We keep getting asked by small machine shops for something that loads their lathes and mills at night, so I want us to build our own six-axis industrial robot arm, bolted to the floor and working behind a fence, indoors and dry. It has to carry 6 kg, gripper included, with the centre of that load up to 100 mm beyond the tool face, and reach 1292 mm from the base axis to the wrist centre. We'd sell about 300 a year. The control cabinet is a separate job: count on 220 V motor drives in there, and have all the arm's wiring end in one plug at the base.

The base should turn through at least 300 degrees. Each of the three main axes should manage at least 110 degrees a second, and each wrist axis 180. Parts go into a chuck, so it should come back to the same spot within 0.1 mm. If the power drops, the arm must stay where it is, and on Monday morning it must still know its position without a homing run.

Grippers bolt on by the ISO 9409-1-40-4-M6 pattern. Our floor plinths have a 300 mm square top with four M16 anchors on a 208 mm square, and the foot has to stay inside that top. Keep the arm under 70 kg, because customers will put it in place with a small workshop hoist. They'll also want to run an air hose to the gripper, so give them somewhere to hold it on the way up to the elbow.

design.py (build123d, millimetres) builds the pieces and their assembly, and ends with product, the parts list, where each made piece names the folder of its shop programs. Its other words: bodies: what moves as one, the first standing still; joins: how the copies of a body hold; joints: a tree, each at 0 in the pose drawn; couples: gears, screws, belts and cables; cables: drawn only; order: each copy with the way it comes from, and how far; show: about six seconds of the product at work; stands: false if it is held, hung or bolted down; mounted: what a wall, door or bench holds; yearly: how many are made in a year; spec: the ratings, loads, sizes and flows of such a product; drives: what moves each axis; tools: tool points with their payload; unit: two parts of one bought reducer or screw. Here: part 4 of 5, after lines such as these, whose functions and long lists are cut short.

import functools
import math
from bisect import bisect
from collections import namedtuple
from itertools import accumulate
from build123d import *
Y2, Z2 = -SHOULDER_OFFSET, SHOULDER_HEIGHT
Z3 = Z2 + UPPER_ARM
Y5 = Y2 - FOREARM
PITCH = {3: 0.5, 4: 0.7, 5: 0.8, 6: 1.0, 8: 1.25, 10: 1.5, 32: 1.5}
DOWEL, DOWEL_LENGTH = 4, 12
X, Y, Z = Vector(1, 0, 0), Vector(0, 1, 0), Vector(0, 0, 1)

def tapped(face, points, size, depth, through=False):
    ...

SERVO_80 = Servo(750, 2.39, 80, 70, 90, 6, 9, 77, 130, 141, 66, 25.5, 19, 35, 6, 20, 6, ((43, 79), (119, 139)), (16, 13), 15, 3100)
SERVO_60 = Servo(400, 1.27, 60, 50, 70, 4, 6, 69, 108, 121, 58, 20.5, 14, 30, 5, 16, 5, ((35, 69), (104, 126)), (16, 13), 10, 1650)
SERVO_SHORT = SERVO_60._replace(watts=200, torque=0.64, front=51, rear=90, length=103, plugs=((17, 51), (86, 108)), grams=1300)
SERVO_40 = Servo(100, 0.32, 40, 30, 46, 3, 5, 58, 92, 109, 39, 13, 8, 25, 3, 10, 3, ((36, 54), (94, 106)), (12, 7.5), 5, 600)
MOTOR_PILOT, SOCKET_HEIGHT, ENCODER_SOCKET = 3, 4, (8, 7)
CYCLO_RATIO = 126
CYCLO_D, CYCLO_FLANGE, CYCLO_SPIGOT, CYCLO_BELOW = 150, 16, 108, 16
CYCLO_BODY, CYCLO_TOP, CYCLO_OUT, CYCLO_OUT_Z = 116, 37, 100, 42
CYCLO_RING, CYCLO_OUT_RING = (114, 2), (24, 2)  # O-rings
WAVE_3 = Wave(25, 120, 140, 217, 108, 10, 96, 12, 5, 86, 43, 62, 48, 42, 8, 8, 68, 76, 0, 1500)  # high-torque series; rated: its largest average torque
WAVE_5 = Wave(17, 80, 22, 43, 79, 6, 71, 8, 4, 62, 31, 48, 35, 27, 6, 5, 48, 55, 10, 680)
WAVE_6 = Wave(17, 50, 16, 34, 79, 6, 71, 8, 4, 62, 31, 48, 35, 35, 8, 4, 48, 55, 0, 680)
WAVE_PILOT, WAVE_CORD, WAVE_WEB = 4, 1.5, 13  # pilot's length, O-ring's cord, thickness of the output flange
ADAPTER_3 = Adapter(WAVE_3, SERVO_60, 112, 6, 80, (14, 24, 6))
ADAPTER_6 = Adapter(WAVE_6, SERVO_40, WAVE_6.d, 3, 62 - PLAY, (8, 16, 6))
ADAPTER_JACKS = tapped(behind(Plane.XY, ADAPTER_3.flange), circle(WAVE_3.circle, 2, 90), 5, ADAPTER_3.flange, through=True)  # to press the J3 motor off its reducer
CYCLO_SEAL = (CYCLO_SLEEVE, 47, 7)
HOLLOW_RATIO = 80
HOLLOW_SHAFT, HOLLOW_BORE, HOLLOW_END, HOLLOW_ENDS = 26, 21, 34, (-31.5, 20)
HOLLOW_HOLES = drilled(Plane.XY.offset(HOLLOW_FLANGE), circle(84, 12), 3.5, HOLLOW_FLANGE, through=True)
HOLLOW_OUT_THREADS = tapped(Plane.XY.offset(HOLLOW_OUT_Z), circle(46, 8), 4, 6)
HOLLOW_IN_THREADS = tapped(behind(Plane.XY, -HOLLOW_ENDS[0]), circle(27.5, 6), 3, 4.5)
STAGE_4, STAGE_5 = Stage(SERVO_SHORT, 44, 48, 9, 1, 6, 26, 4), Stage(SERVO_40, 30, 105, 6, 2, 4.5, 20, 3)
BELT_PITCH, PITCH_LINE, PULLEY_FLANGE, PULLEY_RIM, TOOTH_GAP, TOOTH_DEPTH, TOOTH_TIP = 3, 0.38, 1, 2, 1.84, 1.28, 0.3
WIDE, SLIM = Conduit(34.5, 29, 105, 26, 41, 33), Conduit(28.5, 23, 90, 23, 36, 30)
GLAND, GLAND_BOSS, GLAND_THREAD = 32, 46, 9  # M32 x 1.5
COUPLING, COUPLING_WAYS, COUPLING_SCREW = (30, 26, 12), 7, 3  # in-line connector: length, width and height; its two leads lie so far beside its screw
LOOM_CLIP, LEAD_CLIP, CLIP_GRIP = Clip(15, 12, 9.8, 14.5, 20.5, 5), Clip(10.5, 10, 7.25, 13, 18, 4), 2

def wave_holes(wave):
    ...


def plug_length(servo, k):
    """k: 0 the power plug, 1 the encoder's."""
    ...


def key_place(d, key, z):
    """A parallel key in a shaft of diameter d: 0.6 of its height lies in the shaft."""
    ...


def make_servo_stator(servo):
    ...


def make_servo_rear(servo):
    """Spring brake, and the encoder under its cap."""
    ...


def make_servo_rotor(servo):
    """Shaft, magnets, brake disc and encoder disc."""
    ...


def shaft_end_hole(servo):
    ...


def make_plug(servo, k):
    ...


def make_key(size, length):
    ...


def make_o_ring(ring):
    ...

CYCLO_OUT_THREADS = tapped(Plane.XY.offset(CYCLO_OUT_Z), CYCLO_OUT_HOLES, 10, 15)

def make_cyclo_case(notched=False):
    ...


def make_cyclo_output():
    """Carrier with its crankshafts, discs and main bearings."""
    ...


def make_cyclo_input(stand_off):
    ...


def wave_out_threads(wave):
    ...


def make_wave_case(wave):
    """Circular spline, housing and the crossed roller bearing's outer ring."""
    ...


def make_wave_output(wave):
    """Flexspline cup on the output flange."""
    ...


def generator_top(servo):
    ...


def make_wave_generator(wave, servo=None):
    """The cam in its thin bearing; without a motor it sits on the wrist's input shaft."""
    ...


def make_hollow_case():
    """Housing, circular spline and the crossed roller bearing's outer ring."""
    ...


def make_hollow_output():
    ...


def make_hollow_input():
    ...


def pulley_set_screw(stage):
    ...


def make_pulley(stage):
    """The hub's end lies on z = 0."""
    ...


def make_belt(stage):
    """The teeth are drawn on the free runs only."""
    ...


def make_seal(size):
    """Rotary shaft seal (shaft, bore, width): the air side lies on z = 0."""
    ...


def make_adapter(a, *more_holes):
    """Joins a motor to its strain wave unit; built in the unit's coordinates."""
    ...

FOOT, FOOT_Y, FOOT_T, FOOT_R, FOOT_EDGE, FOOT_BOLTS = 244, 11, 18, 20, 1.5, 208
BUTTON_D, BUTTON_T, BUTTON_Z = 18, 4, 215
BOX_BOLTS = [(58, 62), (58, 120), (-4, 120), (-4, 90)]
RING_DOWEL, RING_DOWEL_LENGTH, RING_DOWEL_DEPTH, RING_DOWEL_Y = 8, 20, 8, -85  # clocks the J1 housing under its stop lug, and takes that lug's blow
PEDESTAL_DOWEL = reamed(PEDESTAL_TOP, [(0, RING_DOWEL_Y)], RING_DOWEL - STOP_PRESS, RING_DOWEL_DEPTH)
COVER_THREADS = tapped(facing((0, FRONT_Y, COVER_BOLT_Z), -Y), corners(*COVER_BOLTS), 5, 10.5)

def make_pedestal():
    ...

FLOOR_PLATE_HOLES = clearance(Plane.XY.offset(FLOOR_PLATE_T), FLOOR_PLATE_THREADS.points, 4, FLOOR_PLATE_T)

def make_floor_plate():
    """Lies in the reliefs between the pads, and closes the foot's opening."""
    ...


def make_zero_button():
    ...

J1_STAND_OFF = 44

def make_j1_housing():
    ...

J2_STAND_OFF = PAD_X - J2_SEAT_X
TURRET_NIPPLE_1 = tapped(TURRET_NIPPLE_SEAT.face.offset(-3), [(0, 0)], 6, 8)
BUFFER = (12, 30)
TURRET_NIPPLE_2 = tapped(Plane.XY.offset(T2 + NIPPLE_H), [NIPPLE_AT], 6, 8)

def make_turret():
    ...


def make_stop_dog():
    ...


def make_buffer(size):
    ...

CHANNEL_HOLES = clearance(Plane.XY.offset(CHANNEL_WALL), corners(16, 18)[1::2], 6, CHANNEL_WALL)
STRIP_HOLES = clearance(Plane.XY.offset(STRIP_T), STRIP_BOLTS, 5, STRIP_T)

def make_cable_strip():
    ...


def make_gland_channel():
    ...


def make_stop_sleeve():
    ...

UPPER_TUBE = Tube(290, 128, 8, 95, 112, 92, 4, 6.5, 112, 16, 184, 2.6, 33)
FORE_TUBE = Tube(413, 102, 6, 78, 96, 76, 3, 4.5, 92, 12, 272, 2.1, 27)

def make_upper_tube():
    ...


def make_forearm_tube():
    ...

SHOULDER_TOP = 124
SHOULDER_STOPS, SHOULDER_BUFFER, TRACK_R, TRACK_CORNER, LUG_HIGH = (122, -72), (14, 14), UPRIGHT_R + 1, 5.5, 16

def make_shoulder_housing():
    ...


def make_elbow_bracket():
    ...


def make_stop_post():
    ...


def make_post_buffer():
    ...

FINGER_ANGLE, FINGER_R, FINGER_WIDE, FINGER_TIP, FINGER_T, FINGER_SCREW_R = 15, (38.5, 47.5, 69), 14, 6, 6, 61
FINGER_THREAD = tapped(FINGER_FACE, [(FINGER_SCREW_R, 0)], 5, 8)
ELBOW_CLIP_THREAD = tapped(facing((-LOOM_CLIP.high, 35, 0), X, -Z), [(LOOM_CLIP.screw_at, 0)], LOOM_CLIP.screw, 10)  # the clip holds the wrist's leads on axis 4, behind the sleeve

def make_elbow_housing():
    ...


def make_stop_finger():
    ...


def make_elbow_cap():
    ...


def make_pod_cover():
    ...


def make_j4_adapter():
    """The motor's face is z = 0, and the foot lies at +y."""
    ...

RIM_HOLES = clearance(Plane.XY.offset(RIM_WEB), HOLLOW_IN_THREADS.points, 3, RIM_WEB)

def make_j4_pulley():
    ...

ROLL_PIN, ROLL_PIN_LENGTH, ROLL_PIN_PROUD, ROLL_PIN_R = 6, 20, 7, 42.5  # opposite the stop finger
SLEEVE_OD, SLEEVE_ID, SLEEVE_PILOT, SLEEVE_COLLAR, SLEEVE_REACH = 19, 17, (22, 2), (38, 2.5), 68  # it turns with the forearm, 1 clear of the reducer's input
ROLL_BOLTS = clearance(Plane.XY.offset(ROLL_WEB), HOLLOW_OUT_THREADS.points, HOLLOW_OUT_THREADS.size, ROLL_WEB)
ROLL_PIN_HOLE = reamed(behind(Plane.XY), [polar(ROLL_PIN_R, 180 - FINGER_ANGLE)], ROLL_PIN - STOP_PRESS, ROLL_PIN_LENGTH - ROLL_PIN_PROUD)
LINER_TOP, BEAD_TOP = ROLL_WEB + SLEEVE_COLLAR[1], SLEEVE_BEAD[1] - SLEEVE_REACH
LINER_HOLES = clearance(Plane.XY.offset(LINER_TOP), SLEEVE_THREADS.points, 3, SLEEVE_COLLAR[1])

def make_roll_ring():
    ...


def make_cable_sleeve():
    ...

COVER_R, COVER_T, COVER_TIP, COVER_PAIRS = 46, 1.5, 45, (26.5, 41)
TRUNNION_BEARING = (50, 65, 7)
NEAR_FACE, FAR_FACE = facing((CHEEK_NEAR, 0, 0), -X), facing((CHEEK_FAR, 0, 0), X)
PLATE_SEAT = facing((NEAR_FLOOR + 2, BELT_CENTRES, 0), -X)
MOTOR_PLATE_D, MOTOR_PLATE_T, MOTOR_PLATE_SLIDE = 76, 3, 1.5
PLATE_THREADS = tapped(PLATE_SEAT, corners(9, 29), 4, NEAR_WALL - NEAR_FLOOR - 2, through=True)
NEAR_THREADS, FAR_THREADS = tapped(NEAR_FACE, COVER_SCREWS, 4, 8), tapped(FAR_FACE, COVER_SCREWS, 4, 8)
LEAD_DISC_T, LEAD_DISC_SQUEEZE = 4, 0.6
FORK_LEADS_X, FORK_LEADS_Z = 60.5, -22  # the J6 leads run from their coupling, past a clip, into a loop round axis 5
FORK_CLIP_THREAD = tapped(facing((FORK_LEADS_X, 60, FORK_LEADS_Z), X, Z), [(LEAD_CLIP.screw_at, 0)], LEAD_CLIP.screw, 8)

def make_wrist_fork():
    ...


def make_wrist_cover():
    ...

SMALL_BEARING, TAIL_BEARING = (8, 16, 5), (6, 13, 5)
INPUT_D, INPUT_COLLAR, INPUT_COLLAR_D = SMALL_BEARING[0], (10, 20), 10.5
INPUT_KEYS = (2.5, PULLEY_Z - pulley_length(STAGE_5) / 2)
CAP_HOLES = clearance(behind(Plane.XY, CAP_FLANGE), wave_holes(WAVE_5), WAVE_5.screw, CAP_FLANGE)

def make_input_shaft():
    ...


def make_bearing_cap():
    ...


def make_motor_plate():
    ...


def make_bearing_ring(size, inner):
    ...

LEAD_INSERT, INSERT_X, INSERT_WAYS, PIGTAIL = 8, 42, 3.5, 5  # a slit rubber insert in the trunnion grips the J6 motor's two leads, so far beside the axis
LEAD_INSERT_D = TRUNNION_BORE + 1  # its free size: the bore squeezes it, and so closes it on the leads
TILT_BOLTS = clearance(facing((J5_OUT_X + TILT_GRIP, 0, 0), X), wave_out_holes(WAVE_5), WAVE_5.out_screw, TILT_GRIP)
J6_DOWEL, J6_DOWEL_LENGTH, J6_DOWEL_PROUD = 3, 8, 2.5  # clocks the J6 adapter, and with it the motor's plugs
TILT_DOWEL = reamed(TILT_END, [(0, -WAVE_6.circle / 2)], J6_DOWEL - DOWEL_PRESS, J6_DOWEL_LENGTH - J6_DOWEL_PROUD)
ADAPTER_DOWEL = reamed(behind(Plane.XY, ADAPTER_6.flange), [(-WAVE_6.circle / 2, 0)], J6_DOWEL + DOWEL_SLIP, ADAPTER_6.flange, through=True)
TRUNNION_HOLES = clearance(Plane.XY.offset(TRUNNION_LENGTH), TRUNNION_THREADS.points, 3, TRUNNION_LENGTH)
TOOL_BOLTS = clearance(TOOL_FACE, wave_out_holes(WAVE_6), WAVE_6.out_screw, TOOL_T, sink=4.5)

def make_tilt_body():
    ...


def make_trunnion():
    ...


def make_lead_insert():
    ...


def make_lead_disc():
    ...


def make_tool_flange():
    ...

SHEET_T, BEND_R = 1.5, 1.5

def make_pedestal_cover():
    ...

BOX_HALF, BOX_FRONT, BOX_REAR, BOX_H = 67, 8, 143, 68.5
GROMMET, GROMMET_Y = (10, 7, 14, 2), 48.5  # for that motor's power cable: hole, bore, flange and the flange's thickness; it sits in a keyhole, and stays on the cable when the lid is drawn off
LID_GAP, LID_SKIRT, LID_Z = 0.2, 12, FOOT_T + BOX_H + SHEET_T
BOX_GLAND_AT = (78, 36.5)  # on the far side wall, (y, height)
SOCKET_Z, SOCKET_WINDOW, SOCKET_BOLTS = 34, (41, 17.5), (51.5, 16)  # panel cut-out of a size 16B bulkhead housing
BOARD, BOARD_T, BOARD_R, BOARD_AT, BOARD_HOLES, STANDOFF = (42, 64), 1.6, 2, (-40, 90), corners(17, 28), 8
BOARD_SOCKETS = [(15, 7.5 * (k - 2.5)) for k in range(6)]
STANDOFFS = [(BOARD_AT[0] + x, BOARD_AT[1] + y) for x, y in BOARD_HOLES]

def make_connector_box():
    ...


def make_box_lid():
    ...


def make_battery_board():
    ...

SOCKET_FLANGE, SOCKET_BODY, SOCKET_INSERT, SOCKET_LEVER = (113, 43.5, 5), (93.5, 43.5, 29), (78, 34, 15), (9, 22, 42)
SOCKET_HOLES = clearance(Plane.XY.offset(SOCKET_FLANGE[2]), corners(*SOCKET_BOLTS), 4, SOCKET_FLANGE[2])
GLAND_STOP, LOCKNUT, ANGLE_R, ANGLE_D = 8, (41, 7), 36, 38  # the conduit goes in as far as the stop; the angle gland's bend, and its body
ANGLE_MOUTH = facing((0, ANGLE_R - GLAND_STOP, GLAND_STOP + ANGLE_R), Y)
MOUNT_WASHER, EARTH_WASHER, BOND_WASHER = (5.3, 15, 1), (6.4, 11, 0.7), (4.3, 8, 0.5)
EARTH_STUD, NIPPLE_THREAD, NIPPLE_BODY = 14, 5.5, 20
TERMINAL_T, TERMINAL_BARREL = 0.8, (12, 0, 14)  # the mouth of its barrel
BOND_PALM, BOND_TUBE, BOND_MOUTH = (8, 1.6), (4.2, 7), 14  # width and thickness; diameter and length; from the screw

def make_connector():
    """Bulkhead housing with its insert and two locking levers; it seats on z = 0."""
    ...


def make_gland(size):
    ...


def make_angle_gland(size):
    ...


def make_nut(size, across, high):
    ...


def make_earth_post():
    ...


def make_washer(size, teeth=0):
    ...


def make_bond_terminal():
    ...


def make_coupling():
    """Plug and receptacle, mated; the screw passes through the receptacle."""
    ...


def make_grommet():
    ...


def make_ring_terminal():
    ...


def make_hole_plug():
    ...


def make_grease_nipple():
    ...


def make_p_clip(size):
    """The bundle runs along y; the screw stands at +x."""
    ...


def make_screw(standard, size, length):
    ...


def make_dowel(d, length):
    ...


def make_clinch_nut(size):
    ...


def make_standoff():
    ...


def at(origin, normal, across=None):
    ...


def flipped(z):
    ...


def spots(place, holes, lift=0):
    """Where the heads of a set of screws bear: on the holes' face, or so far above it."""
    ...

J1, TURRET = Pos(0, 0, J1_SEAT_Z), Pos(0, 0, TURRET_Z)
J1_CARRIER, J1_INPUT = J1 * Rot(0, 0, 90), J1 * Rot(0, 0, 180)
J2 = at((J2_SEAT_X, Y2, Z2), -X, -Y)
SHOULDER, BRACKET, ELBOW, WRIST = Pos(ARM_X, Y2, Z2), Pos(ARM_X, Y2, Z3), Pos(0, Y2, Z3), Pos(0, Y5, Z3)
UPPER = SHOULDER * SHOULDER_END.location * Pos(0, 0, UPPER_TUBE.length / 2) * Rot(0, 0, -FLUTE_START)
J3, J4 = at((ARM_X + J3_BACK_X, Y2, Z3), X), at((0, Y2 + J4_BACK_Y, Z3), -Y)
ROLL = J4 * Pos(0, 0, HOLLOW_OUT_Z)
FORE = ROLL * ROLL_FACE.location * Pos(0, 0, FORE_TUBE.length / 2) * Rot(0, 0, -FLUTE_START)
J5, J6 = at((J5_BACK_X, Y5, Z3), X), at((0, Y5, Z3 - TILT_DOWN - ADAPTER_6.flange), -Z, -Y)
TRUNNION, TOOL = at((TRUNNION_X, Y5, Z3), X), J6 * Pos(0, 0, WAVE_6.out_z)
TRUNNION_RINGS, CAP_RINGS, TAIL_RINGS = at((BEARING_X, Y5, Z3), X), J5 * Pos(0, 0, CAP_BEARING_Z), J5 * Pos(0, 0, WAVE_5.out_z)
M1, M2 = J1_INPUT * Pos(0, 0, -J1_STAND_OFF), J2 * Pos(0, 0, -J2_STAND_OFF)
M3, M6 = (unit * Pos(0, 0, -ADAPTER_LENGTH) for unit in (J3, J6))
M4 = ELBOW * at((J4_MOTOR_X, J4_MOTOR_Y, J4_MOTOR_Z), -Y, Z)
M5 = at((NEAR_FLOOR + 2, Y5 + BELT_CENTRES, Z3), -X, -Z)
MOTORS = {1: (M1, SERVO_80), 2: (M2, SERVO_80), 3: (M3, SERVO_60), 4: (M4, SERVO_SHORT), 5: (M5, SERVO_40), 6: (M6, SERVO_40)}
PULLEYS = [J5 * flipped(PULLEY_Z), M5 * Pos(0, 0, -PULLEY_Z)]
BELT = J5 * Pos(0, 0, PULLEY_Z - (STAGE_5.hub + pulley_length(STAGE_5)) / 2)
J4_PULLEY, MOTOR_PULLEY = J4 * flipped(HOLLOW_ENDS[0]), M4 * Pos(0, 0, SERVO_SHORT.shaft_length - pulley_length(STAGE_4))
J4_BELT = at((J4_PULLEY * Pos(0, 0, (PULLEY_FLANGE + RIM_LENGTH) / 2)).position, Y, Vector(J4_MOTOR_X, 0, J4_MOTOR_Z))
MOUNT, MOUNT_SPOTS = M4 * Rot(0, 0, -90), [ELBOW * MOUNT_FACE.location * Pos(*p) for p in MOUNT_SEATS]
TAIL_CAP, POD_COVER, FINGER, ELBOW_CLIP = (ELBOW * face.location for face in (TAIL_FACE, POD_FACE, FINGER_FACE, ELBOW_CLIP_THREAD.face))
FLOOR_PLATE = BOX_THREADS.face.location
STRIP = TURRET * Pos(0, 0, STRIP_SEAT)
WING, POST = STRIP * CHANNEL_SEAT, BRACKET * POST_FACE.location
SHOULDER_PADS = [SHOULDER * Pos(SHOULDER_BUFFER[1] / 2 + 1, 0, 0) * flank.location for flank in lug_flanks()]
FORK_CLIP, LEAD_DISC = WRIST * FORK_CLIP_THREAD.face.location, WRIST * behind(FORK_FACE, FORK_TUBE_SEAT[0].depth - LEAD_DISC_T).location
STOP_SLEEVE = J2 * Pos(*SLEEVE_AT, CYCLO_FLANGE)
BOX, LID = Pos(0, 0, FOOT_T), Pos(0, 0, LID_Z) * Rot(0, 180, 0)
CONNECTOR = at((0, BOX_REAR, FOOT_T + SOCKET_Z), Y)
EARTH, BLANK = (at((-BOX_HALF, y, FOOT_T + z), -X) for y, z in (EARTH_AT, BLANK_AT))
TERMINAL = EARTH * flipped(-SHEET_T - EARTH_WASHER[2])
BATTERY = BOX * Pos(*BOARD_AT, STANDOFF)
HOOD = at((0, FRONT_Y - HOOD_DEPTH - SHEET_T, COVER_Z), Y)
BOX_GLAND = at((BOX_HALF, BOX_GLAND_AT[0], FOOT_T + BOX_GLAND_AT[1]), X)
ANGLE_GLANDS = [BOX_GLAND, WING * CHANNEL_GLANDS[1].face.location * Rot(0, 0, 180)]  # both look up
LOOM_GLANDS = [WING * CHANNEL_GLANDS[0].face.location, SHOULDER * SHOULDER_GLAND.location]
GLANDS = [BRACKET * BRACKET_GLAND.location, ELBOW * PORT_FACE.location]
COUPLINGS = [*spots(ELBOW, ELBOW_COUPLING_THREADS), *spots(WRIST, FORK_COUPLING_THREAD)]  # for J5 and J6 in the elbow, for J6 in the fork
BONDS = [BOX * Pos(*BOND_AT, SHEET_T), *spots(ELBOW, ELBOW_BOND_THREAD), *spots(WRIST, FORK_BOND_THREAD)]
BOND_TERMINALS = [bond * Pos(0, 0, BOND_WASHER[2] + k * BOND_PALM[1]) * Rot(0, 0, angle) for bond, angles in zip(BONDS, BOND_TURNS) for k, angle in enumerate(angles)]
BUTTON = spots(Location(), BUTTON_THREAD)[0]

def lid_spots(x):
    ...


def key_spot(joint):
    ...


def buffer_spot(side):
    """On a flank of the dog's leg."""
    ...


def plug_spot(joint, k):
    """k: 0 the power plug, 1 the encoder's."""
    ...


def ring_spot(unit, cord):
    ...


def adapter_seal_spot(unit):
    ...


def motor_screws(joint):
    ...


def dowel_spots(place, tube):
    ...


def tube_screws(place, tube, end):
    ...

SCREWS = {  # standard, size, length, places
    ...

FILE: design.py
    "J4 pulley screw": ("ISO4762", 3, 8, spots(J4_PULLEY, RIM_HOLES)),
    "J4 reducer screw": ("ISO4762", 3, 16, spots(J4, HOLLOW_HOLES)),
    "Stop finger screw": ("ISO4762", 5, 12, spots(ELBOW, FINGER_THREAD, FINGER_T)),
    "Roll ring screw": ("ISO4762", 4, 12, spots(ROLL, ROLL_BOLTS)),
    "Cable sleeve screw": ("ISO4762", 3, 6, spots(ROLL, LINER_HOLES)),
    "Forearm root screw": ("ISO4762", 5, 16, tube_screws(FORE, FORE_TUBE, 1)),
    "Forearm tip screw": ("ISO4762", 5, 16, tube_screws(FORE, FORE_TUBE, 0)),
    "J5 reducer screw": ("ISO4762", 4, 20, spots(J5, CAP_HOLES)),
    "Tilt body screw": ("ISO4762", 5, 16, spots(WRIST, TILT_BOLTS)),
    "Trunnion screw": ("ISO4762", 3, 25, spots(TRUNNION, TRUNNION_HOLES)),
    "Pulley set screw": ("ISO4026", STAGE_5.set_screw, 6, [spots(pulley, pulley_set_screw(STAGE_5))[0] for pulley in PULLEYS]),
    "J5 motor screw": ("ISO4762", 3, 8, motor_screws(5)),
    "Motor plate screw": ("ISO4762", 4, 10, spots(WRIST, PLATE_THREADS, MOTOR_PLATE_T)),
    "Lead clip screw": ("ISO7380", 4, 8, spots(WRIST, FORK_CLIP_THREAD, CLIP_GRIP)),
    "Near cover screw": ("ISO7380", 4, 8, spots(WRIST, NEAR_THREADS, COVER_T)),
    "Far cover screw": ("ISO7380", 4, 8, spots(WRIST, FAR_THREADS, COVER_T)),
    "J6 generator screw": ("ISO4762", 3, 8, [J6 * Pos(0, 0, generator_top(SERVO_40))]),
    "J6 motor screw": ("ISO4762", 3, 10, motor_screws(6)),
    "J6 reducer screw": ("ISO4762", 4, 16, [J6 * Pos(*p, WAVE_6.flange) for p in wave_holes(WAVE_6)]),
    "Tool flange screw": ("ISO4762", 4, 12, spots(TOOL, TOOL_BOLTS)),
    "Strip screw": ("ISO4762", 5, 12, spots(STRIP, STRIP_HOLES)),
    "Channel screw": ("ISO4762", 6, 12, spots(WING, CHANNEL_HOLES)),
    "Clip screw": ("ISO4762", LOOM_CLIP.screw, 10, spots(ELBOW, ELBOW_CLIP_THREAD, CLIP_GRIP)),
    "Button screw": ("ISO10642", 5, 10, [BUTTON * Pos(0, 0, BUTTON_T)]),
    "Pedestal cover screw": ("ISO4762", 5, 10, spots(Location(), COVER_THREADS, SHEET_T)),
    "Box screw": ("ISO4762", 4, 10, [BOX * Pos(*p, SHEET_T) for p in BOX_BOLTS]),
    "Floor plate screw": ("ISO7380", 4, 8, spots(FLOOR_PLATE, FLOOR_PLATE_HOLES)),
    "Lid screw": ("ISO7380", 3, 6, lid_spots(BOX_HALF + LID_GAP + SHEET_T)),
    "Connector screw": ("ISO4762", 4, 10, spots(CONNECTOR, SOCKET_HOLES)),
    "Board screw": ("ISO7380", 3, 6, [BATTERY * Pos(*p, BOARD_T) for p in BOARD_HOLES]),
}


def screws(name):
    *kind, places = SCREWS[name]
    return [place * make_screw(*kind) for place in places]


# ---------------------------------------------------------------- harness
# A station is a body, a point and the way that the cable runs there. Nothing is bent tighter than three diameters.
POWER, LIGHT_POWER, SIGNAL, EARTH_WIRE, CELL_WIRE = 7, 6, 5, 3, 2
Lead = namedtuple("Lead", "d in_loom in_tail in_sleeve in_disc", defaults=(None,) * 3)
LEADS = {  # (axis, 0 for power or 1 for the encoder): where each lies across the wide conduits, the slim one, the sleeve of axis 4 and the disc in the fork
    (2, 0): Lead(POWER, (-1.9, 9.1)), (2, 1): Lead(SIGNAL, (5.5, 8.7)), (3, 0): Lead(POWER, (-3.8, -8.5)), (3, 1): Lead(SIGNAL, (3.5, -9.7)),
    (4, 0): Lead(LIGHT_POWER, (8.7, -4.4), (7.3, -3.2)), (4, 1): Lead(SIGNAL, (10, 2.4), (7.3, 3.2)),
    (5, 0): Lead(LIGHT_POWER, (-3.2, 1.3), (-2.5, 3.3), (-3.1, 0), (4, 0)), (5, 1): Lead(SIGNAL, (3.5, 2.6), (2, 8.3), (0, 4.7), (11, 4)),
    (6, 0): Lead(LIGHT_POWER, (-9.4, -2.9), (-2.5, -3.3), (3.1, 0), (16, -15)), (6, 1): Lead(SIGNAL, (1.7, -3.5), (2, -8.3), (0, -4.7), (10, -27))}
EARTH_LEAD = Lead(EARTH_WIRE, (-9.6, 5.4), (-8.5, 0), (-4.1, 4.4), (5, 24))
WRIST_LEADS = [lead for lead in (*LEADS.values(), EARTH_LEAD) if lead.in_disc]
LOOM_X, LOOM_R, COIL_R = 20, 30, 37  # where the loom leaves the connector; its bends where it is bare; the turn that the J6 leads make round axis 5
INSERT_Y, CONNECTOR_Z = BOX_REAR - SOCKET_INSERT[2], FOOT_T + SOCKET_Z


def run(body, place, way, *distances, at=(0, 0, 0)):
    """Stations on a straight line through a point of a place."""
    return [(body, (place * Pos(Vector(at) + way * s)).position, (place * Pos(way)).position - place.position) for s in distances]


def route(radius, start, ahead, corners, back, end, place=Location(), stay=math.inf):
    """From one run to the next: so far straight on, round the corners, and so far straight in. A fourth number is a corner's own radius; stay: how many corners go with the first run's body."""
    (first, p, out), (last, q, into) = start[-1], end[0]
    spots = [(p, 0), *[(p + out * ahead, radius)] * (ahead > 0), *[(place.position + Vector(c[:3]), (*c, radius)[3]) for c in corners], *[(q - into * back, radius)] * (back > 0), (q, 0)]
    stations = list(start)
    for k, ((a, _), (b, r), (c, _)) in enumerate(zip(spots, spots[1:], spots[2:]), 1):
        way, angle = (b - a).normalized(), math.radians((b - a).get_angle(c - b))
        inward, steps = way.cross(c - b).cross(way).normalized(), math.ceil(angle / math.radians(46))
        centre = b - way * r * math.tan(angle / 2) + inward * r
        for t in (angle * i / steps for i in range(steps + 1)):
            point = centre + (way * math.sin(t) - inward * math.cos(t)) * r
            if min((point - stations[-1][1]).length, (point - q).length) > r / 40:
                stations.append((first if k <= stay else last, point, way * math.cos(t) + inward * math.sin(t)))
    return stations + end


def sidestep(d, start, end, late=0):
    """An S from one run to a parallel one, so far past half-way."""
    step = end[0][1] - start[-1][1]
    arm = step.dot(step) / (4 * step.dot(end[0][2]))
    return route(3 * d, start, arm + late, [], arm - late, end)


def strand(loom, spot, first, last):
    """A lead beside a loom's middle. The loom twists evenly: the spot's second size points along first where it starts, and along last where it ends."""
    ups, lengths = [first], [0, *accumulate((b[1] - a[1]).length for a, b in zip(loom, loom[1:]))]
    for (*_, before), (*_, way) in zip(loom, loom[1:]):
        ups.append(ups[-1] - (before + way) * (ups[-1].dot(way) / (1 + before.dot(way))))
    twist = ups[-1].get_signed_angle(last, loom[-1][2]) / lengths[-1]
    ups = [up.rotate(Axis((0, 0, 0), way), twist * s) for up, (*_, way), s in zip(ups, loom, lengths)]
    return [(body, point + up.cross(way) * spot[0] + up * spot[1], way) for up, (body, point, way) in zip(ups, loom)]


def at_insert(x, up, way=-Y):
    return run("base", Pos(x, INSERT_Y, CONNECTOR_Z + up), way, 0)


def at_plug(body, joint, k, end, beside=0):
    """Where a lead enters its plug: end 1 is the end toward the motor's flange."""
    servo = MOTORS[joint][1]
    return run(body, plug_spot(joint, k), X * -end, -plug_length(servo, k) / 2, at=(0, 0, servo.plug_size[1] / 2 + beside))


def at_coupling(body, number, k, end):
    """Leads run toward the wrist; end -1 is where they arrive. In the elbow the two power leads lie side by side."""
    return run(body, COUPLINGS[number], -X, end * COUPLING[0] / 2, at=(0, COUPLING_WAYS * (-1) ** (k + number), COUPLING[2] / 2))


def at_terminal(body, number, end):
    """end -1: the wire arrives there."""
    return run(body, BOND_TERMINALS[number], X * end, end * BOND_MOUTH, at=(0, 0, BOND_TUBE[0] / 2))


def in_gland(body, place, size, way):
    """The conduit's end; way 1 leaves the gland, and -1 enters it."""
    return run(body, place, Z * way, *sorted((way * GLAND_STOP, way * size.high)))


def behind_gland(body, place, way):
    return run(body, place, Z * way, -way * GLAND_THREAD)


# Corrugated conduits carry the loom round axes 1, 2 and 3: 970, 950 and 1200 mm between their glands, where the ranges need 880, 850 and 1130. The leads fill 40, 32 and 35 % of their bores.
# The loom is wrapped tight in each gland; the wraps are left out
CONDUITS = [
    (WIDE, route(WIDE.bend, in_gland("base", BOX_GLAND * ANGLE_MOUTH.location, WIDE, 1), 170, [(310, 305, 140), (370, 390, 120), (310, 530, 305)], 205, in_gland("turret", LOOM_GLANDS[0], WIDE, -1), stay=2)),
    (WIDE, route(WIDE.bend, in_gland("turret", ANGLE_GLANDS[1] * ANGLE_MOUTH.location, WIDE, 1), 45, [(-30, 55, 655), (105, 275, 710), (45, 280, 470), (-70, 125, 485)], 40, in_gland("upper arm", LOOM_GLANDS[1], WIDE, -1), stay=3)),
    (SLIM, route(SLIM.bend, in_gland("upper arm", GLANDS[0], SLIM, 1), 35, [(-40, 165, 825), (195, 485, 765), (195, 550, 970)], 90, in_gland("elbow", GLANDS[1], SLIM, -1), stay=2))]


def cable(d, stations, finish="black rubber"):
    return {"d": d, "finish": finish, "through": [[body, [round(v, 3) for v in point], [round(v, 4) for v in way]] for body, point, way in stations]}


def loom_sections():
    """The loom's middle from the connector into the channel, on into the upper tube, and on into the elbow; with each, how it lies at its ends."""
    (_, first), (_, second), (_, third) = CONDUITS
    aside, in_tube = -Plane(WING).x_dir, run("upper arm", SHOULDER, Z, SHOULDER_TOP + 60, at=(7, 0, 0))
    in_box = route(LOOM_R, at_insert(LOOM_X, BOX_GLAND_AT[1] - SOCKET_Z), INSERT_Y - BOX_GLAND_AT[0], [], 0, behind_gland("base", BOX_GLAND, 1))
    to_channel = route(ANGLE_R, in_box, 0, [], ANGLE_R, first) + behind_gland("turret", LOOM_GLANDS[0], -1)
    to_tube = route(LOOM_R, route(ANGLE_R, behind_gland("turret", ANGLE_GLANDS[1], 1), 0, [], ANGLE_R, second), 58, [], 60, in_tube)
    to_elbow = route(LOOM_R, in_tube, 180, [], 70, third) + behind_gland("elbow", GLANDS[1], -1)
    return (to_channel, -X, aside), (to_tube, aside, X), (to_elbow, X, Z)


def in_loom(lead, sections):
    parts = [strand(line, spot, first, last) for (line, first, last), spot in zip(sections, (lead.in_loom, lead.in_loom, lead.in_tail))]
    return [s for k, part in enumerate(parts) for s in part[k // 2:]]


def in_forearm(lead):
    """From the elbow's clip through the sleeve to the disc in the fork."""
    spot, clip = (*lead.in_sleeve, 0), (ROLL.inverse() * ELBOW_CLIP).position.Z
    return (run("elbow", ROLL, Z, clip - LOOM_CLIP.wide / 2, clip + LOOM_CLIP.wide / 2, -SLEEVE_REACH, at=spot) + run("forearm", ROLL, Z, LINER_TOP + 20, at=spot)
            + run("forearm", LEAD_DISC, Z, 0, LEAD_DISC_T, at=(*lead.in_disc, 0)))


def pigtail(k):
    """A J6 lead from the fork's coupling: past the clip, most of a turn round axis 5, through the trunnion's insert and into its plug. The turn draws in to a radius of 25 as the wrist tilts."""
    high, r, bend = LEAD_CLIP.high + PIGTAIL * (k - 0.5), COIL_R, 3 * PIGTAIL
    x = FORK_LEADS_X + high
    held = route(bend, at_coupling("forearm", 2, k, 1), 7 - 2 * k, [], 5 + 2 * k, run("forearm", FORK_CLIP, Y, -LEAD_CLIP.wide / 2, LEAD_CLIP.wide / 2, at=(0, 0, high)))
    insert = run("wrist", WRIST, -X, -INSERT_X - LEAD_INSERT, -INSERT_X, at=(0, 0, INSERT_WAYS * (2 * k - 1)))
    coil = route(bend, held, 10, [(x, 14, -r, 30), (x, -r, -r, r), (x, -r, r, r), (x, r, r, r - 4), (x, r, -r)], x - INSERT_X - LEAD_INSERT, insert, WRIST)
    return route(bend, coil, INSERT_X - (SERVO_40.frame + SERVO_40.plug_size[1]) / 2, [], 0, at_plug("wrist", 6, k, 2 * k - 1))


def harness():
    sections, cables = loom_sections(), [cable(size.d, line, "black plastic") for size, line in CONDUITS]

    def lay(d, *way, finish="black rubber"):
        cables.append(cable(d, route(3 * d, *way), finish))

    # The pair of axis 1 stays in the pedestal.
    lay(POWER, at_insert(0, 9), INSERT_Y - GROMMET_Y, [], 0, at_plug("base", 1, 0, -1, 2))
    lay(SIGNAL, at_insert(0, -12), 18, [(0, 85, 27)], 16, at_plug("base", 1, 1, -1))
    # The pair of axis 2 leaves the loom in the channel, that of axis 3 in the upper tube, that of axis 4 in the elbow, where it passes behind its motor.
    for k, (ahead, corners) in enumerate(((22, [(106, 143, 302), (30, 20, 298), (30, -40, 298), (21, Y2, 298)]), (16, [(116, 146, 310), (39, 14, 298), (103, Y2, 298)]))):
        lay(LEADS[2, k].d, in_loom(LEADS[2, k], sections[:1]), ahead, corners, 3 * LEADS[2, k].d, at_plug("turret", 2, k, 1))
    for k, corners in enumerate(([(-19, 0, -130)], [(-29, -8, -130), (-29, -8, -67), (-94, 0, -67)])):
        lay(LEADS[3, k].d, in_loom(LEADS[3, k], sections[:2]), 20, corners, 3 * LEADS[3, k].d, at_plug("upper arm", 3, k, 1), BRACKET)
    lay(LIGHT_POWER, in_loom(LEADS[4, 0], sections), 18, [(84, 115, -4), (84, 80, -4)], 9, at_plug("elbow", 4, 0, -1), ELBOW)
    lay(SIGNAL, in_loom(LEADS[4, 1], sections), 17, [], 17, at_plug("elbow", 4, 1, -1))
    # Between the clip in the elbow and the disc in the fork, the wrist's leads have 540 mm in which to take the twist of axis 4.
    ways = {(5, 0): (-2, 0, 18, at_plug("forearm", 5, 0, -1)), (5, 1): (3, 6, 15, at_plug("forearm", 5, 1, 1)), (6, 0): (-5, 24, 19, at_coupling("forearm", 2, 0, -1)), (6, 1): (0, 27, 16, at_coupling("forearm", 2, 1, -1))}
    for (axis, k), (late, ahead, back, end) in ways.items():
        lead = LEADS[axis, k]
        cables.append(cable(lead.d, sidestep(lead.d, in_loom(lead, sections), at_coupling("elbow", axis - 5, k, -1))))
        lay(lead.d, sidestep(lead.d, at_coupling("elbow", axis - 5, k, 1), in_forearm(lead), late), ahead, [], back, end)
    cables += [cable(PIGTAIL, pigtail(k)) for k in (0, 1)]
    # Earth: connector to post, connector to pedestal, pedestal to elbow, elbow to fork.
    from_pedestal = route(3 * EARTH_WIRE, at_terminal("base", 1, 1), 12, [], 26, [s for s in in_loom(EARTH_LEAD, sections) if s[0] != "base" or s[1].X > BOX_HALF - GLAND_THREAD - 1])
    for way in ((run("base", TERMINAL, Z, 0, at=TERMINAL_BARREL), 0, [], 20, at_insert(-34, 13, Y)),
                (at_terminal("base", 0, 1), 16, [], 12, run("base", CONNECTOR, -X, -SOCKET_INSERT[0] / 2, at=(0, 6, -9))),
                (from_pedestal, 10, [], 12, at_terminal("elbow", 2, -1)),
                (route(3 * EARTH_WIRE, at_terminal("elbow", 3, 1), 10, [], 4, in_forearm(EARTH_LEAD)), 26, [], 63, at_terminal("forearm", 4, -1))):
        lay(EARTH_WIRE, *way, finish="green plastic")
    # One lead from the battery board for each encoder.
    for k, (x, y) in enumerate(BOARD_SOCKETS):
        lay(CELL_WIRE, run("base", BATTERY, Z, BOARD_T + 6, at=(x, y, 0)), 0, [], INSERT_Y - BOARD_AT[1] - y, at_insert(BOARD_AT[0] + x, 2 - 2.5 * k, Y), finish="red plastic")
    return cables


# ---------------------------------------------------------------- parts list
BLUE, WHITE = "#0f86ff paint", "#ecebe8 paint"


def made(folder, material, finish):
    return {"folder": folder, "material": material, "finish": finish}


def bought(name, material, finish, grams, *threads, **more):
    return {"bought": name, "material": material, "finish": finish, "grams": round(grams, 1), **({"threads": sum(threads, [])} if threads else {}), **more}


def threads(holes, male=False):
    return [{"male": male, "d": holes.size, "pitch": PITCH[holes.size], "from": [round(v, 3) for v in holes.face.from_local_coords((*p, 0))], "to": [round(v, 3) for v in holes.face.from_local_coords((*p, -holes.depth))]} for p in holes.points]


def stud(size, length):
    return threads(tapped(Plane.XY, [(0, 0)], size, length), male=True)


def motor_pieces(name, servo, rear):
    sold = f"AC servo motor {servo.watts} W, 220 V, {servo.torque} N m, 3000 rpm (5000 at most), {servo.frame} mm frame, with 24 V brake and 17-bit absolute encoder"
    return {f"{name} stator": bought(sold, "aluminium", "#f2f2f2 paint", 0.5 * servo.grams), f"{name} brake and encoder": bought(sold, "aluminium", rear, 0.28 * servo.grams),
            f"{name} rotor": bought(sold, "steel", "steel", 0.22 * servo.grams, threads(shaft_end_hole(servo))),
            f"{name} power plug": bought(f"servo plug, power and brake, 6 poles, 250 V {servo.plug_amps} A, keyed", "PA6", "#4a4542 plastic", servo.frame / 4),
            f"{name} encoder plug": bought("servo plug, encoder, 7 poles, keyed", "PA6", "#4a4542 plastic", servo.frame / 6)}


def wave_pieces(name, wave, finish):
    sold = f"strain wave reducer unit, size {wave.size}, {wave.ratio}:1, {wave.rated} N m, with crossed roller bearing"
    return {f"{name} circular spline": bought(sold, "steel", finish, 0.64 * wave.grams), f"{name} flexspline": bought(sold, "steel", finish, 0.24 * wave.grams, threads(wave_out_threads(wave))),
            f"{name} wave generator": bought(sold, "steel", "steel", 0.12 * wave.grams), f"{name} O-ring": {"bought": f"ORING {wave.ring}x{WAVE_CORD}", "material": "rubber NBR"}}


def pulley_piece(stage, grams):
    return bought(f"timing pulley HTD 3M, {stage.teeth} teeth, {stage.wide} mm belt, bore {stage.servo.shaft}, keyway", "aluminium", "aluminium", grams, threads(pulley_set_screw(stage)))


def belt_piece(stage, grams):
    return bought(f"timing belt HTD 3M, {stage.wide} wide, endless, {2 * stage.centres + stage.teeth * BELT_PITCH} long", "rubber", "black rubber", grams)


def seal_piece(size):
    return bought("rotary shaft seal {} x {} x {}, type A, NBR".format(*size), "rubber NBR", "black rubber", size[1] / 4)


def key_piece(servo):
    return bought(f"parallel key DIN6885 A {servo.key} x {servo.key} x {servo.key_length}, steel C45", "steel C45", "steel", servo.key ** 2 * servo.key_length * 0.0075)


def pin_piece(d, length):
    return bought(f"hardened dowel pin {d} m6 x {length}, steel, ISO 8734", "hardened steel", "blackened steel", d ** 2 * length * 0.0061)


def tooth_washer_piece(size, grams):
    return bought("serrated lock washer DIN 6798 A, {} x {} x {}".format(*size), "spring steel", "zinc steel", grams)


def clip_piece(size, grams):
    return bought(f"cushioned loom clamp with a long leg, {size.d} mm, steel, for M{size.screw}", "zinc steel", "zinc steel", grams)


def gland_piece(kind, size, grams):
    return bought(f"conduit gland M32 x 1.5, {kind}, nylon, for corrugated conduit of {size.d} mm", "PA6", "black plastic", grams, stud(GLAND, GLAND_THREAD))


def every(name, count=None):
    return [f"{name}-{k + 1}" for k in range(count or len(SCREWS[name][3]))]


def put(copies, way=None, travel=40, **more):
    return {"put": [copies] if isinstance(copies, str) else copies, **({"from": list(way), "travel": travel} if way else {}), **more}


def on_face(copies, places, travel=10):
    """Each copy comes straight down on its own place."""
    return [put(copy, [round(v, 4) for v in Plane(place).z_dir], travel) for copy, place in zip(copies, places)]


def drive_in(name, travel=40, which=slice(None)):
    """Screws go in along their own axes; those that lie alike go in one step."""
    *_, length, places = SCREWS[name]
    return put(every(name)[which], [round(v, 4) for v in Plane(places[which][0]).z_dir], length + travel)


def drive_in_beside(name, tube):
    """A tube's screws come in from the side, at its neck."""
    *_, length, places = SCREWS[name]
    middle = sum((p.position for p in places), Vector()) / len(places)
    return [{"put": [copy], "path": [[round(v, 2) for v in move] for move in (Plane(p).z_dir * (length + 1), (p.position - middle) * 60 / tube.circle)]} for copy, p in zip(every(name), places)]


def group(name, *steps):
    return {"group": name, "steps": list(steps)}


def motor(name, copy=1):
    return [f"{name} {part}-{copy}" for part in ("stator", "brake and encoder", "rotor")]


def plugs(name, copy=1):
    return [f"{name} {kind} plug-{copy}" for kind in ("power", "encoder")]


def hinge(name, on, moves, place, axis, span=None):
    return {"name": name, "type": "hinge", "on": on, "moves": moves, "at": [round(v, 3) for v in place.position], "axis": list(axis), **({"range": span} if span else {})}


if __name__ == "__main__":
    big_stator, big_rear, big_rotor = make_servo_stator(SERVO_80), make_servo_rear(SERVO_80), make_servo_rotor(SERVO_80)
    small_stator, small_rear, small_rotor = make_servo_stator(SERVO_40), make_servo_rear(SERVO_40), make_servo_rotor(SERVO_40)
    plug = {(servo, k): make_plug(servo, k) for servo in (SERVO_80, SERVO_60, SERVO_SHORT, SERVO_40) for k in (0, 1)}
    key = {servo: make_key(servo.key, servo.key_length) for servo in (SERVO_80, SERVO_60, SERVO_40)}
    cyclo_carrier, cyclo_seal = make_cyclo_output(), make_seal(CYCLO_SEAL)
    case_ring, carrier_ring = make_o_ring(CYCLO_RING), make_o_ring(CYCLO_OUT_RING)
    cover, pulley, nipple, dowel = make_wrist_cover(), make_pulley(STAGE_5), make_grease_nipple(), make_dowel(DOWEL, DOWEL_LENGTH)
    buffer, pad, washer = make_buffer(BUFFER), make_buffer(SHOULDER_BUFFER), make_washer(MOUNT_WASHER)
    angle_gland, loom_gland, gland = make_angle_gland(WIDE), make_gland(WIDE), make_gland(SLIM)
    coupling, bond_terminal, bond_washer = make_coupling(), make_bond_terminal(), make_washer(BOND_WASHER, 10)
    lid_nut, connector_nut, standoff = make_clinch_nut(3), make_clinch_nut(4), make_standoff()
    assembly = Compound(children=[
        Location() * make_pedestal(),  # Pedestal-1
        FLOOR_PLATE * make_floor_plate(),  # Floor plate-1
        HOOD * make_pedestal_cover(),  # Pedestal cover-1
        BUTTON * make_zero_button(),  # Zero button-1
        BOX * make_connector_box(),  # Connector box-1
        LID * make_box_lid(),  # Box lid-1
        BATTERY * make_battery_board(),  # Battery board-1
        J1 * make_j1_housing(),  # J1 housing-1
        TURRET * make_turret(),  # Turret-1
        TURRET * make_stop_dog(),  # Stop dog-1
        *[buffer_spot(side) * buffer for side in (1, -1)],  # Stop buffer
        STRIP * make_cable_strip(),  # Cable strip-1
        WING * make_gland_channel(),  # Gland channel-1

        STOP_SLEEVE * make_stop_sleeve(),  # Stop sleeve-1
        SHOULDER * make_shoulder_housing(),  # Shoulder housing-1
        *[place * pad for place in SHOULDER_PADS],  # Shoulder buffer
        UPPER * make_upper_tube(),  # Upper tube-1
        BRACKET * make_elbow_bracket(),  # Elbow bracket-1
        POST * make_stop_post(),  # Stop post-1
        POST * make_post_buffer(),  # Post buffer-1
        J3 * make_adapter(ADAPTER_3, ADAPTER_JACKS),  # J3 adapter-1
        ELBOW * make_elbow_housing(),  # Elbow housing-1
        TAIL_CAP * make_elbow_cap(),  # Elbow cap-1
        POD_COVER * make_pod_cover(),  # Pod cover-1
        MOUNT * make_j4_adapter(),  # J4 adapter-1
        FINGER * make_stop_finger(),  # Stop finger-1
        ROLL * make_roll_ring(),  # Roll ring-1
        ROLL * make_cable_sleeve(),  # Cable sleeve-1
        FORE * make_forearm_tube(),  # Forearm tube-1
        LEAD_DISC * make_lead_disc(),  # Lead disc-1
        WRIST * make_wrist_fork(),  # Wrist fork-1
        *[WRIST * face.location * cover for face in (NEAR_FACE, FAR_FACE)],  # Wrist cover
        WRIST * PLATE_SEAT.location * make_motor_plate(),  # Motor plate-1
        J5 * make_bearing_cap(),  # Bearing cap-1
        J5 * make_input_shaft(),  # Input shaft-1
        WRIST * make_tilt_body(),  # Tilt body-1
        TRUNNION * make_trunnion(),  # Trunnion-1
        J6 * make_adapter(ADAPTER_6, ADAPTER_DOWEL),  # J6 adapter-1
        TOOL * make_tool_flange(),  # Tool flange-1
        *[place * big_stator for place in (M1, M2)],  # Base motor stator
        *[place * big_rear for place in (M1, M2)],  # Base motor brake and encoder
        *[place * big_rotor for place in (M1, M2)],  # Base motor rotor
        *[plug_spot(joint, 0) * plug[SERVO_80, 0] for joint in (1, 2)],  # Base motor power plug
        *[plug_spot(joint, 1) * plug[SERVO_80, 1] for joint in (1, 2)],  # Base motor encoder plug
        M3 * make_servo_stator(SERVO_60),  # Elbow motor stator-1
        M3 * make_servo_rear(SERVO_60),  # Elbow motor brake and encoder-1
        M3 * make_servo_rotor(SERVO_60),  # Elbow motor rotor-1
        plug_spot(3, 0) * plug[SERVO_60, 0],  # Elbow motor power plug-1
        plug_spot(3, 1) * plug[SERVO_60, 1],  # Elbow motor encoder plug-1
        M4 * make_servo_stator(SERVO_SHORT),  # Roll motor stator-1
        M4 * make_servo_rear(SERVO_SHORT),  # Roll motor brake and encoder-1
        M4 * make_servo_rotor(SERVO_SHORT),  # Roll motor rotor-1
        plug_spot(4, 0) * plug[SERVO_SHORT, 0],  # Roll motor power plug-1
        plug_spot(4, 1) * plug[SERVO_SHORT, 1],  # Roll motor encoder plug-1
        *[place * small_stator for place in (M5, M6)],  # Wrist motor stator
        *[place * small_rear for place in (M5, M6)],  # Wrist motor brake and encoder
        *[place * small_rotor for place in (M5, M6)],  # Wrist motor rotor
        *[plug_spot(joint, 0) * plug[SERVO_40, 0] for joint in (5, 6)],  # Wrist motor power plug
        *[plug_spot(joint, 1) * plug[SERVO_40, 1] for joint in (5, 6)],  # Wrist motor encoder plug
        J1 * make_cyclo_case(),  # Cycloidal case-1
        J2 * make_cyclo_case(True),  # Notched cycloidal case-1
        *[place * cyclo_carrier for place in (J1_CARRIER, J2)],  # Cycloidal carrier
        J1_INPUT * make_cyclo_input(J1_STAND_OFF),  # J1 input gear-1
        J2 * make_cyclo_input(J2_STAND_OFF),  # J2 input gear-1
        *[ring_spot(place, CYCLO_RING[1]) * case_ring for place in (J1, J2)],  # Case O-ring
        *[ring_spot(place * flipped(CYCLO_OUT_Z), CYCLO_OUT_RING[1]) * carrier_ring for place in (J1, J2)],  # Carrier O-ring
        *[place * Pos(0, 0, MOTOR_PILOT + 2) * cyclo_seal for place in (M1, M2)],  # Input gear seal
        J3 * make_wave_case(WAVE_3),  # J3 circular spline-1
        J3 * make_wave_output(WAVE_3),  # J3 flexspline-1
        J3 * make_wave_generator(WAVE_3, SERVO_60),  # J3 wave generator-1
        ring_spot(J3, WAVE_CORD) * make_o_ring((WAVE_3.ring, WAVE_CORD)),  # J3 O-ring-1
        adapter_seal_spot(J3) * make_seal(ADAPTER_3.seal),  # J3 seal-1
        J4 * make_hollow_case(),  # J4 circular spline-1
        J4 * make_hollow_output(),  # J4 flexspline-1
        J4 * make_hollow_input(),  # J4 wave generator-1
        J4_PULLEY * make_j4_pulley(),  # J4 pulley-1
        MOTOR_PULLEY * make_pulley(STAGE_4),  # Roll motor pulley-1
        J4_BELT * make_belt(STAGE_4),  # J4 belt-1
        J5 * make_wave_case(WAVE_5),  # J5 circular spline-1
        J5 * make_wave_output(WAVE_5),  # J5 flexspline-1
        J5 * make_wave_generator(WAVE_5),  # J5 wave generator-1
        ring_spot(J5, WAVE_CORD) * make_o_ring((WAVE_5.ring, WAVE_CORD)),  # J5 O-ring-1
        J6 * make_wave_case(WAVE_6),  # J6 circular spline-1
        J6 * make_wave_output(WAVE_6),  # J6 flexspline-1
        J6 * make_wave_generator(WAVE_6, SERVO_40),  # J6 wave generator-1
        ring_spot(J6, WAVE_CORD) * make_o_ring((WAVE_6.ring, WAVE_CORD)),  # J6 O-ring-1
        adapter_seal_spot(J6) * make_seal(ADAPTER_6.seal),  # J6 seal-1
        *[key_spot(joint) * key[SERVO_80] for joint in (1, 2)],  # Large key
        *[key_spot(joint) * key[SERVO_60] for joint in (3, 4)],  # Middle key
        *[place * key[SERVO_40] for place in (key_spot(5), key_spot(6), *[J5 * key_place(INPUT_D, SERVO_40.key, z).location for z in INPUT_KEYS])],  # Small key
        *[place * pulley for place in PULLEYS],  # Pulley
        BELT * make_belt(STAGE_5),  # Belt-1
        CAP_RINGS * make_bearing_ring(SMALL_BEARING, False),  # Input bearing outer ring-1
        CAP_RINGS * make_bearing_ring(SMALL_BEARING, True),  # Input bearing inner ring-1
        TAIL_RINGS * make_bearing_ring(TAIL_BEARING, False),  # Tail bearing outer ring-1
        TAIL_RINGS * make_bearing_ring(TAIL_BEARING, True),  # Tail bearing inner ring-1
        TRUNNION_RINGS * make_bearing_ring(TRUNNION_BEARING, False),  # Trunnion bearing outer ring-1
        TRUNNION_RINGS * make_bearing_ring(TRUNNION_BEARING, True),  # Trunnion bearing inner ring-1
        *[place * dowel for place in dowel_spots(UPPER, UPPER_TUBE) + dowel_spots(FORE, FORE_TUBE)],  # Dowel
        spots(Location(), PEDESTAL_DOWEL, -RING_DOWEL_DEPTH)[0] * make_dowel(RING_DOWEL, RING_DOWEL_LENGTH),  # Ring dowel-1
        spots(ROLL, ROLL_PIN_HOLE, -ROLL_PIN_HOLE.depth)[0] * make_dowel(ROLL_PIN, ROLL_PIN_LENGTH),  # Roll stop pin-1
        spots(WRIST, TILT_DOWEL, -TILT_DOWEL.depth)[0] * make_dowel(J6_DOWEL, J6_DOWEL_LENGTH),  # Adapter dowel-1
        *[place * nipple for place in spots(TURRET, TURRET_NIPPLE_1) + spots(TURRET, TURRET_NIPPLE_2)],  # Grease nipple
        *[place * angle_gland for place in ANGLE_GLANDS],  # Angle gland
        *[place * loom_gland for place in LOOM_GLANDS],  # Loom gland
        *[place * gland for place in GLANDS],  # Cable gland
        BOX_GLAND * flipped(-SHEET_T) * make_nut(GLAND, *LOCKNUT),  # Gland locknut-1
        Pos(0, GROMMET_Y, LID_Z) * make_grommet(),  # Grommet-1
        ELBOW_CLIP * make_p_clip(LOOM_CLIP),  # P-clip-1
        *[place * washer for place in MOUNT_SPOTS],  # Adapter washer
        *[place * coupling for place in COUPLINGS],  # Coupling
        at((INSERT_X, Y5, Z3), X) * make_lead_insert(),  # Lead insert-1
        *[place * bond_terminal for place in BOND_TERMINALS],  # Bond terminal
        *[place * bond_washer for place in BONDS],  # Bond washer
        FORK_CLIP * make_p_clip(LEAD_CLIP),  # Lead clip-1
        CONNECTOR * make_connector(),  # Connector-1
        EARTH * make_earth_post(),  # Earth post-1
        TERMINAL * make_ring_terminal(),  # Earth terminal-1
        EARTH * flipped(-SHEET_T) * make_washer(EARTH_WASHER, 12),  # Earth washer-1
        TERMINAL * Pos(0, 0, TERMINAL_T) * make_nut(6, 10, 5.2),  # Earth nut-1
        BLANK * make_hole_plug(),  # Hole plug-1
        *[place * flipped(0) * lid_nut for place in lid_spots(BOX_HALF - SHEET_T)],  # Lid clinch nut
        *[CONNECTOR * Pos(*p) * flipped(-SHEET_T) * connector_nut for p in SOCKET_HOLES.points],  # Connector clinch nut
        *[BOX * Pos(*p) * standoff for p in STANDOFFS],  # Standoff
        *screws("J1 gear screw"),  # J1 gear screw
        *screws("J1 motor screw"),  # J1 motor screw
        *screws("J1 outlet plug"),  # J1 outlet plug
        *screws("J1 reducer screw"),  # J1 reducer screw
        *screws("J1 stop screw"),  # J1 stop screw
        *screws("Turret screw"),  # Turret screw
        *screws("J2 gear screw"),  # J2 gear screw
        *screws("J2 motor screw"),  # J2 motor screw
        *screws("J2 outlet plug"),  # J2 outlet plug
        *screws("J2 reducer screw"),  # J2 reducer screw
        *screws("Stop sleeve screw"),  # Stop sleeve screw
        *screws("Shoulder screw"),  # Shoulder screw
        *screws("Blanking screw"),  # Blanking screw
        *screws("Upper tube foot screw"),  # Upper tube foot screw
        *screws("Upper tube head screw"),  # Upper tube head screw
        *screws("J3 generator screw"),  # J3 generator screw
        *screws("J3 motor screw"),  # J3 motor screw
        *screws("J3 reducer screw"),  # J3 reducer screw
        *screws("Elbow screw"),  # Elbow screw
        *screws("Elbow cap screw"),  # Elbow cap screw
        *screws("J4 set screw"),  # J4 set screw
        *screws("J4 motor screw"),  # J4 motor screw
        *screws("J4 reducer screw"),  # J4 reducer screw
        *screws("Roll ring screw"),  # Roll ring screw
        *screws("Forearm root screw"),  # Forearm root screw
        *screws("Forearm tip screw"),  # Forearm tip screw
        *screws("J5 reducer screw"),  # J5 reducer screw
        *screws("Tilt body screw"),  # Tilt body screw
        *screws("Trunnion screw"),  # Trunnion screw
        *screws("Pulley set screw"),  # Pulley set screw
        *screws("J5 motor screw"),  # J5 motor screw
        *screws("Motor plate screw"),  # Motor plate screw
        *screws("Lead clip screw"),  # Lead clip screw
        *screws("Near cover screw"),  # Near cover screw
        *screws("Far cover screw"),  # Far cover screw
        *screws("J6 generator screw"),  # J6 generator screw
        *screws("J6 motor screw"),  # J6 motor screw
        *screws("J6 reducer screw"),  # J6 reducer screw
        *screws("Tool flange screw"),  # Tool flange screw
        *screws("Strip screw"),  # Strip screw
        *screws("Clip screw"),  # Clip screw
        *screws("Button screw"),  # Button screw
        *screws("Pedestal cover screw"),  # Pedestal cover screw
        *screws("Box screw"),  # Box screw
        *screws("Lid screw"),  # Lid screw
        *screws("Connector screw"),  # Connector screw
        *screws("Board screw"),  # Board screw
        *screws("Pod cover screw"),  # Pod cover screw
        *screws("Elbow coupling screw"),  # Elbow coupling screw
        *screws("Fork coupling screw"),  # Fork coupling screw
        *screws("Bond screw"),  # Bond screw
        *screws("J4 adapter screw"),  # J4 adapter screw
        *screws("J4 pulley screw"),  # J4 pulley screw
        *screws("Cable sleeve screw"),  # Cable sleeve screw
        *screws("Floor plate screw"),  # Floor plate screw
        *screws("Channel screw"),  # Channel screw
        *screws("Stop finger screw"),  # Stop finger screw
    ])

CYCLOIDAL = f"two-stage cycloidal reducer, frame size 25, {CYCLO_RATIO}:1, 245 N m, with main bearings, in a {CYCLO_D} mm case"
HOLLOW = f"strain wave reducer, hollow unit 20, {HOLLOW_RATIO} to 1, 34 N m, bore {HOLLOW_BORE}"
THIN_BEARING = "thin section bearing {} x {} x {}, radial, 6.1 kN".format(*TRUNNION_BEARING)
CAST, BAR, SHEET = "aluminium A356", "aluminium 6061-T6", "steel DC01"  # the foundry delivers the castings aged to T6; that step is left out

product = {
    "name": "Six-axis industrial robot arm, 6 kg, 1292 mm",
    "yearly": 300,
    "pieces": {
        "Pedestal": made("pedestal", "cast iron", BLUE),
        "Floor plate": made("floor_plate", SHEET, "black paint"),
        "Pedestal cover": made("pedestal_cover", SHEET, WHITE),
        "Zero button": made("zero_button", "acetal (POM)", "white plastic"),
        "Connector box": made("connector_box", SHEET, WHITE),
        "Box lid": made("box_lid", SHEET, WHITE),
        "Battery board": made("battery_board", "FR4", "green"),
        "J1 housing": made("j1_housing", CAST, BLUE),
        "Turret": made("turret", CAST, BLUE),
        "Stop dog": made("stop_dog", "steel C45", "zinc steel"),
        "Stop buffer": made("stop_buffer", "rubber NBR", "black rubber"),
        "Cable strip": made("cable_strip", "structural steel S355", BLUE),
        "Gland channel": made("gland_channel", BAR, "aluminium"),
        "Stop sleeve": made("stop_sleeve", "alloy steel 42CrMo4", "zinc steel"),
        "Shoulder housing": made("shoulder_housing", CAST, BLUE),
        "Shoulder buffer": made("shoulder_buffer", "rubber NBR", "black rubber"),
        "Upper tube": made("upper_tube", CAST, BLUE),
        "Elbow bracket": made("elbow_bracket", CAST, BLUE),
        "Stop post": made("stop_post", "steel C45", "blackened steel"),
        "Post buffer": made("post_buffer", "TPU", "black plastic"),
        "J3 adapter": made("j3_adapter", BAR, BLUE),
        "Elbow housing": made("elbow_housing", CAST, BLUE),
        "Elbow cap": made("elbow_cap", "aluminium 5052-H32", BLUE),
        "Pod cover": made("pod_cover", "aluminium 5052-H32", BLUE),
        "J4 adapter": made("j4_adapter", BAR, "aluminium"),
        "Stop finger": made("stop_finger", "structural steel S355", "zinc steel"),
        "Roll ring": made("roll_ring", BAR, "#b4b0ac anodised aluminium"),
        "Cable sleeve": made("cable_sleeve", "acetal (POM)", "white plastic"),
        "Forearm tube": made("forearm_tube", CAST, BLUE),
        "Lead disc": made("lead_disc", "rubber NBR", "black rubber"),
        "Wrist fork": made("wrist_fork", CAST, BLUE),
        "Wrist cover": made("wrist_cover", "aluminium 5052-H32", "#a89f98 paint"),
        "Motor plate": made("motor_plate", "mild steel S235", "zinc steel"),
        "Bearing cap": made("bearing_cap", BAR, "aluminium"),
        "Input shaft": made("input_shaft", "steel C45", "steel"),
        "Tilt body": made("tilt_body", CAST, BLUE),
        "Trunnion": made("trunnion", BAR, "aluminium"),
        "J6 adapter": made("j6_adapter", BAR, BLUE),
        "Tool flange": made("tool_flange", "steel C45", "nickel"),
        **motor_pieces("Base motor", SERVO_80, "#9a928e paint"),
        **motor_pieces("Elbow motor", SERVO_60, "#35302d paint"),
        **motor_pieces("Roll motor", SERVO_SHORT, "#35302d paint"),
        **motor_pieces("Wrist motor", SERVO_40, "#35302d paint"),
        "Cycloidal case": bought(CYCLOIDAL, "steel", BLUE, 1900),
        "Notched cycloidal case": bought(CYCLOIDAL, "steel", BLUE, 1880),
        "Cycloidal carrier": bought(CYCLOIDAL, "steel", "steel", 2600, threads(CYCLO_OUT_THREADS)),
        "J1 input gear": bought(CYCLOIDAL, "steel", "steel", 160),
        "J2 input gear": bought(CYCLOIDAL, "steel", "steel", 190),
        "Case O-ring": {"bought": "ORING {}x{}".format(*CYCLO_RING), "material": "rubber NBR"},
        "Carrier O-ring": {"bought": "ORING {}x{}".format(*CYCLO_OUT_RING), "material": "rubber NBR"},
        **wave_pieces("J3", WAVE_3, "#f0f0f0 paint"),
        "J4 circular spline": bought(HOLLOW, "steel", "steel", 938),
        "J4 flexspline": bought(HOLLOW, "steel", "steel", 276, threads(HOLLOW_OUT_THREADS)),
        "J4 wave generator": bought(HOLLOW, "steel", "steel", 120, threads(HOLLOW_IN_THREADS)),
        **wave_pieces("J5", WAVE_5, "steel"),
        **wave_pieces("J6", WAVE_6, BLUE),
        "Input gear seal": seal_piece(CYCLO_SEAL),
        "J3 seal": seal_piece(ADAPTER_3.seal),
        "J6 seal": seal_piece(ADAPTER_6.seal),
        "Large key": key_piece(SERVO_80),
        "Middle key": key_piece(SERVO_60),
        "Small key": key_piece(SERVO_40),
        "J4 pulley": bought(f"timing pulley HTD 3M, {STAGE_4.teeth} teeth, hobbed, one flange, bore {HOLLOW_BORE}, recessed and drilled to order", "aluminium", "aluminium", 24),
        "Roll motor pulley": pulley_piece(STAGE_4, 42),
        "J4 belt": belt_piece(STAGE_4, 5),
        "Pulley": pulley_piece(STAGE_5, 18),
        "Belt": belt_piece(STAGE_5, 5),
        "Input bearing outer ring": {"bought": "BEARING 688"},  # both small bearings are the sealed kind, 2RS, and keep the grease in the reducer
        "Input bearing inner ring": {"bought": "BEARING 688"},
        "Tail bearing outer ring": {"bought": "BEARING 686"},
        "Tail bearing inner ring": {"bought": "BEARING 686"},
        "Trunnion bearing outer ring": bought(THIN_BEARING, "bearing steel", "ground steel", 30.5),
        "Trunnion bearing inner ring": bought(THIN_BEARING, "bearing steel", "ground steel", 20.7),
        "Dowel": {"bought": f"ISO2338 {DOWEL}x{DOWEL_LENGTH}"},
        "Adapter dowel": {"bought": f"ISO2338 {J6_DOWEL}x{J6_DOWEL_LENGTH}"},
        "Ring dowel": pin_piece(RING_DOWEL, RING_DOWEL_LENGTH),
        "Roll stop pin": pin_piece(ROLL_PIN, ROLL_PIN_LENGTH),
        "Grease nipple": bought("cone-head lubricating nipple M6 x 1, long pattern", "zinc steel", "zinc steel", 10, stud(6, NIPPLE_THREAD)),
        "Angle gland": gland_piece("90 degree bend on a swivel thread that locks when tight", WIDE, 62),
        "Loom gland": gland_piece("straight", WIDE, 38),
        "Cable gland": gland_piece("straight", SLIM, 32),
        "Gland locknut": bought("gland locknut M32 x 1.5, nylon", "PA6", "black plastic", 5.5, threads(tapped(Plane.XY.offset(LOCKNUT[1]), [(0, 0)], GLAND, LOCKNUT[1]))),
        "Grommet": bought("rubber grommet for a 10 mm hole, 10 x 7, 1.5 mm panel", "rubber", "black rubber", 0.7, flexible=True),
        "P-clip": clip_piece(LOOM_CLIP, 9),
        "Adapter washer": bought("large or penny washer ISO7093 M5, {1} x {2}, zinc steel".format(*MOUNT_WASHER), "zinc steel", "zinc steel", 1.2),
        "Coupling": bought("in-line connector pair, keyed and latching, snap-in contacts: 6 poles 250 V 5 A and 7 signal poles", "PA6", "black plastic", 12),
        "Lead insert": bought(f"slit cable insert {LEAD_INSERT_D} x {LEAD_INSERT}, for two cables of {PIGTAIL} mm", "rubber NBR", "black rubber", 4.5),
        "Bond terminal": bought("bare ring terminal 2.5 mm2, M4", "copper", "tin", 1.2),
        "Bond washer": tooth_washer_piece(BOND_WASHER, 0.1),
        "Lead clip": clip_piece(LEAD_CLIP, 5),
        "Connector": bought("heavy-duty bulkhead connector, size 16B, 72 poles and earth, 250 V 10 A", "aluminium", "#b5aeaa paint", 260),
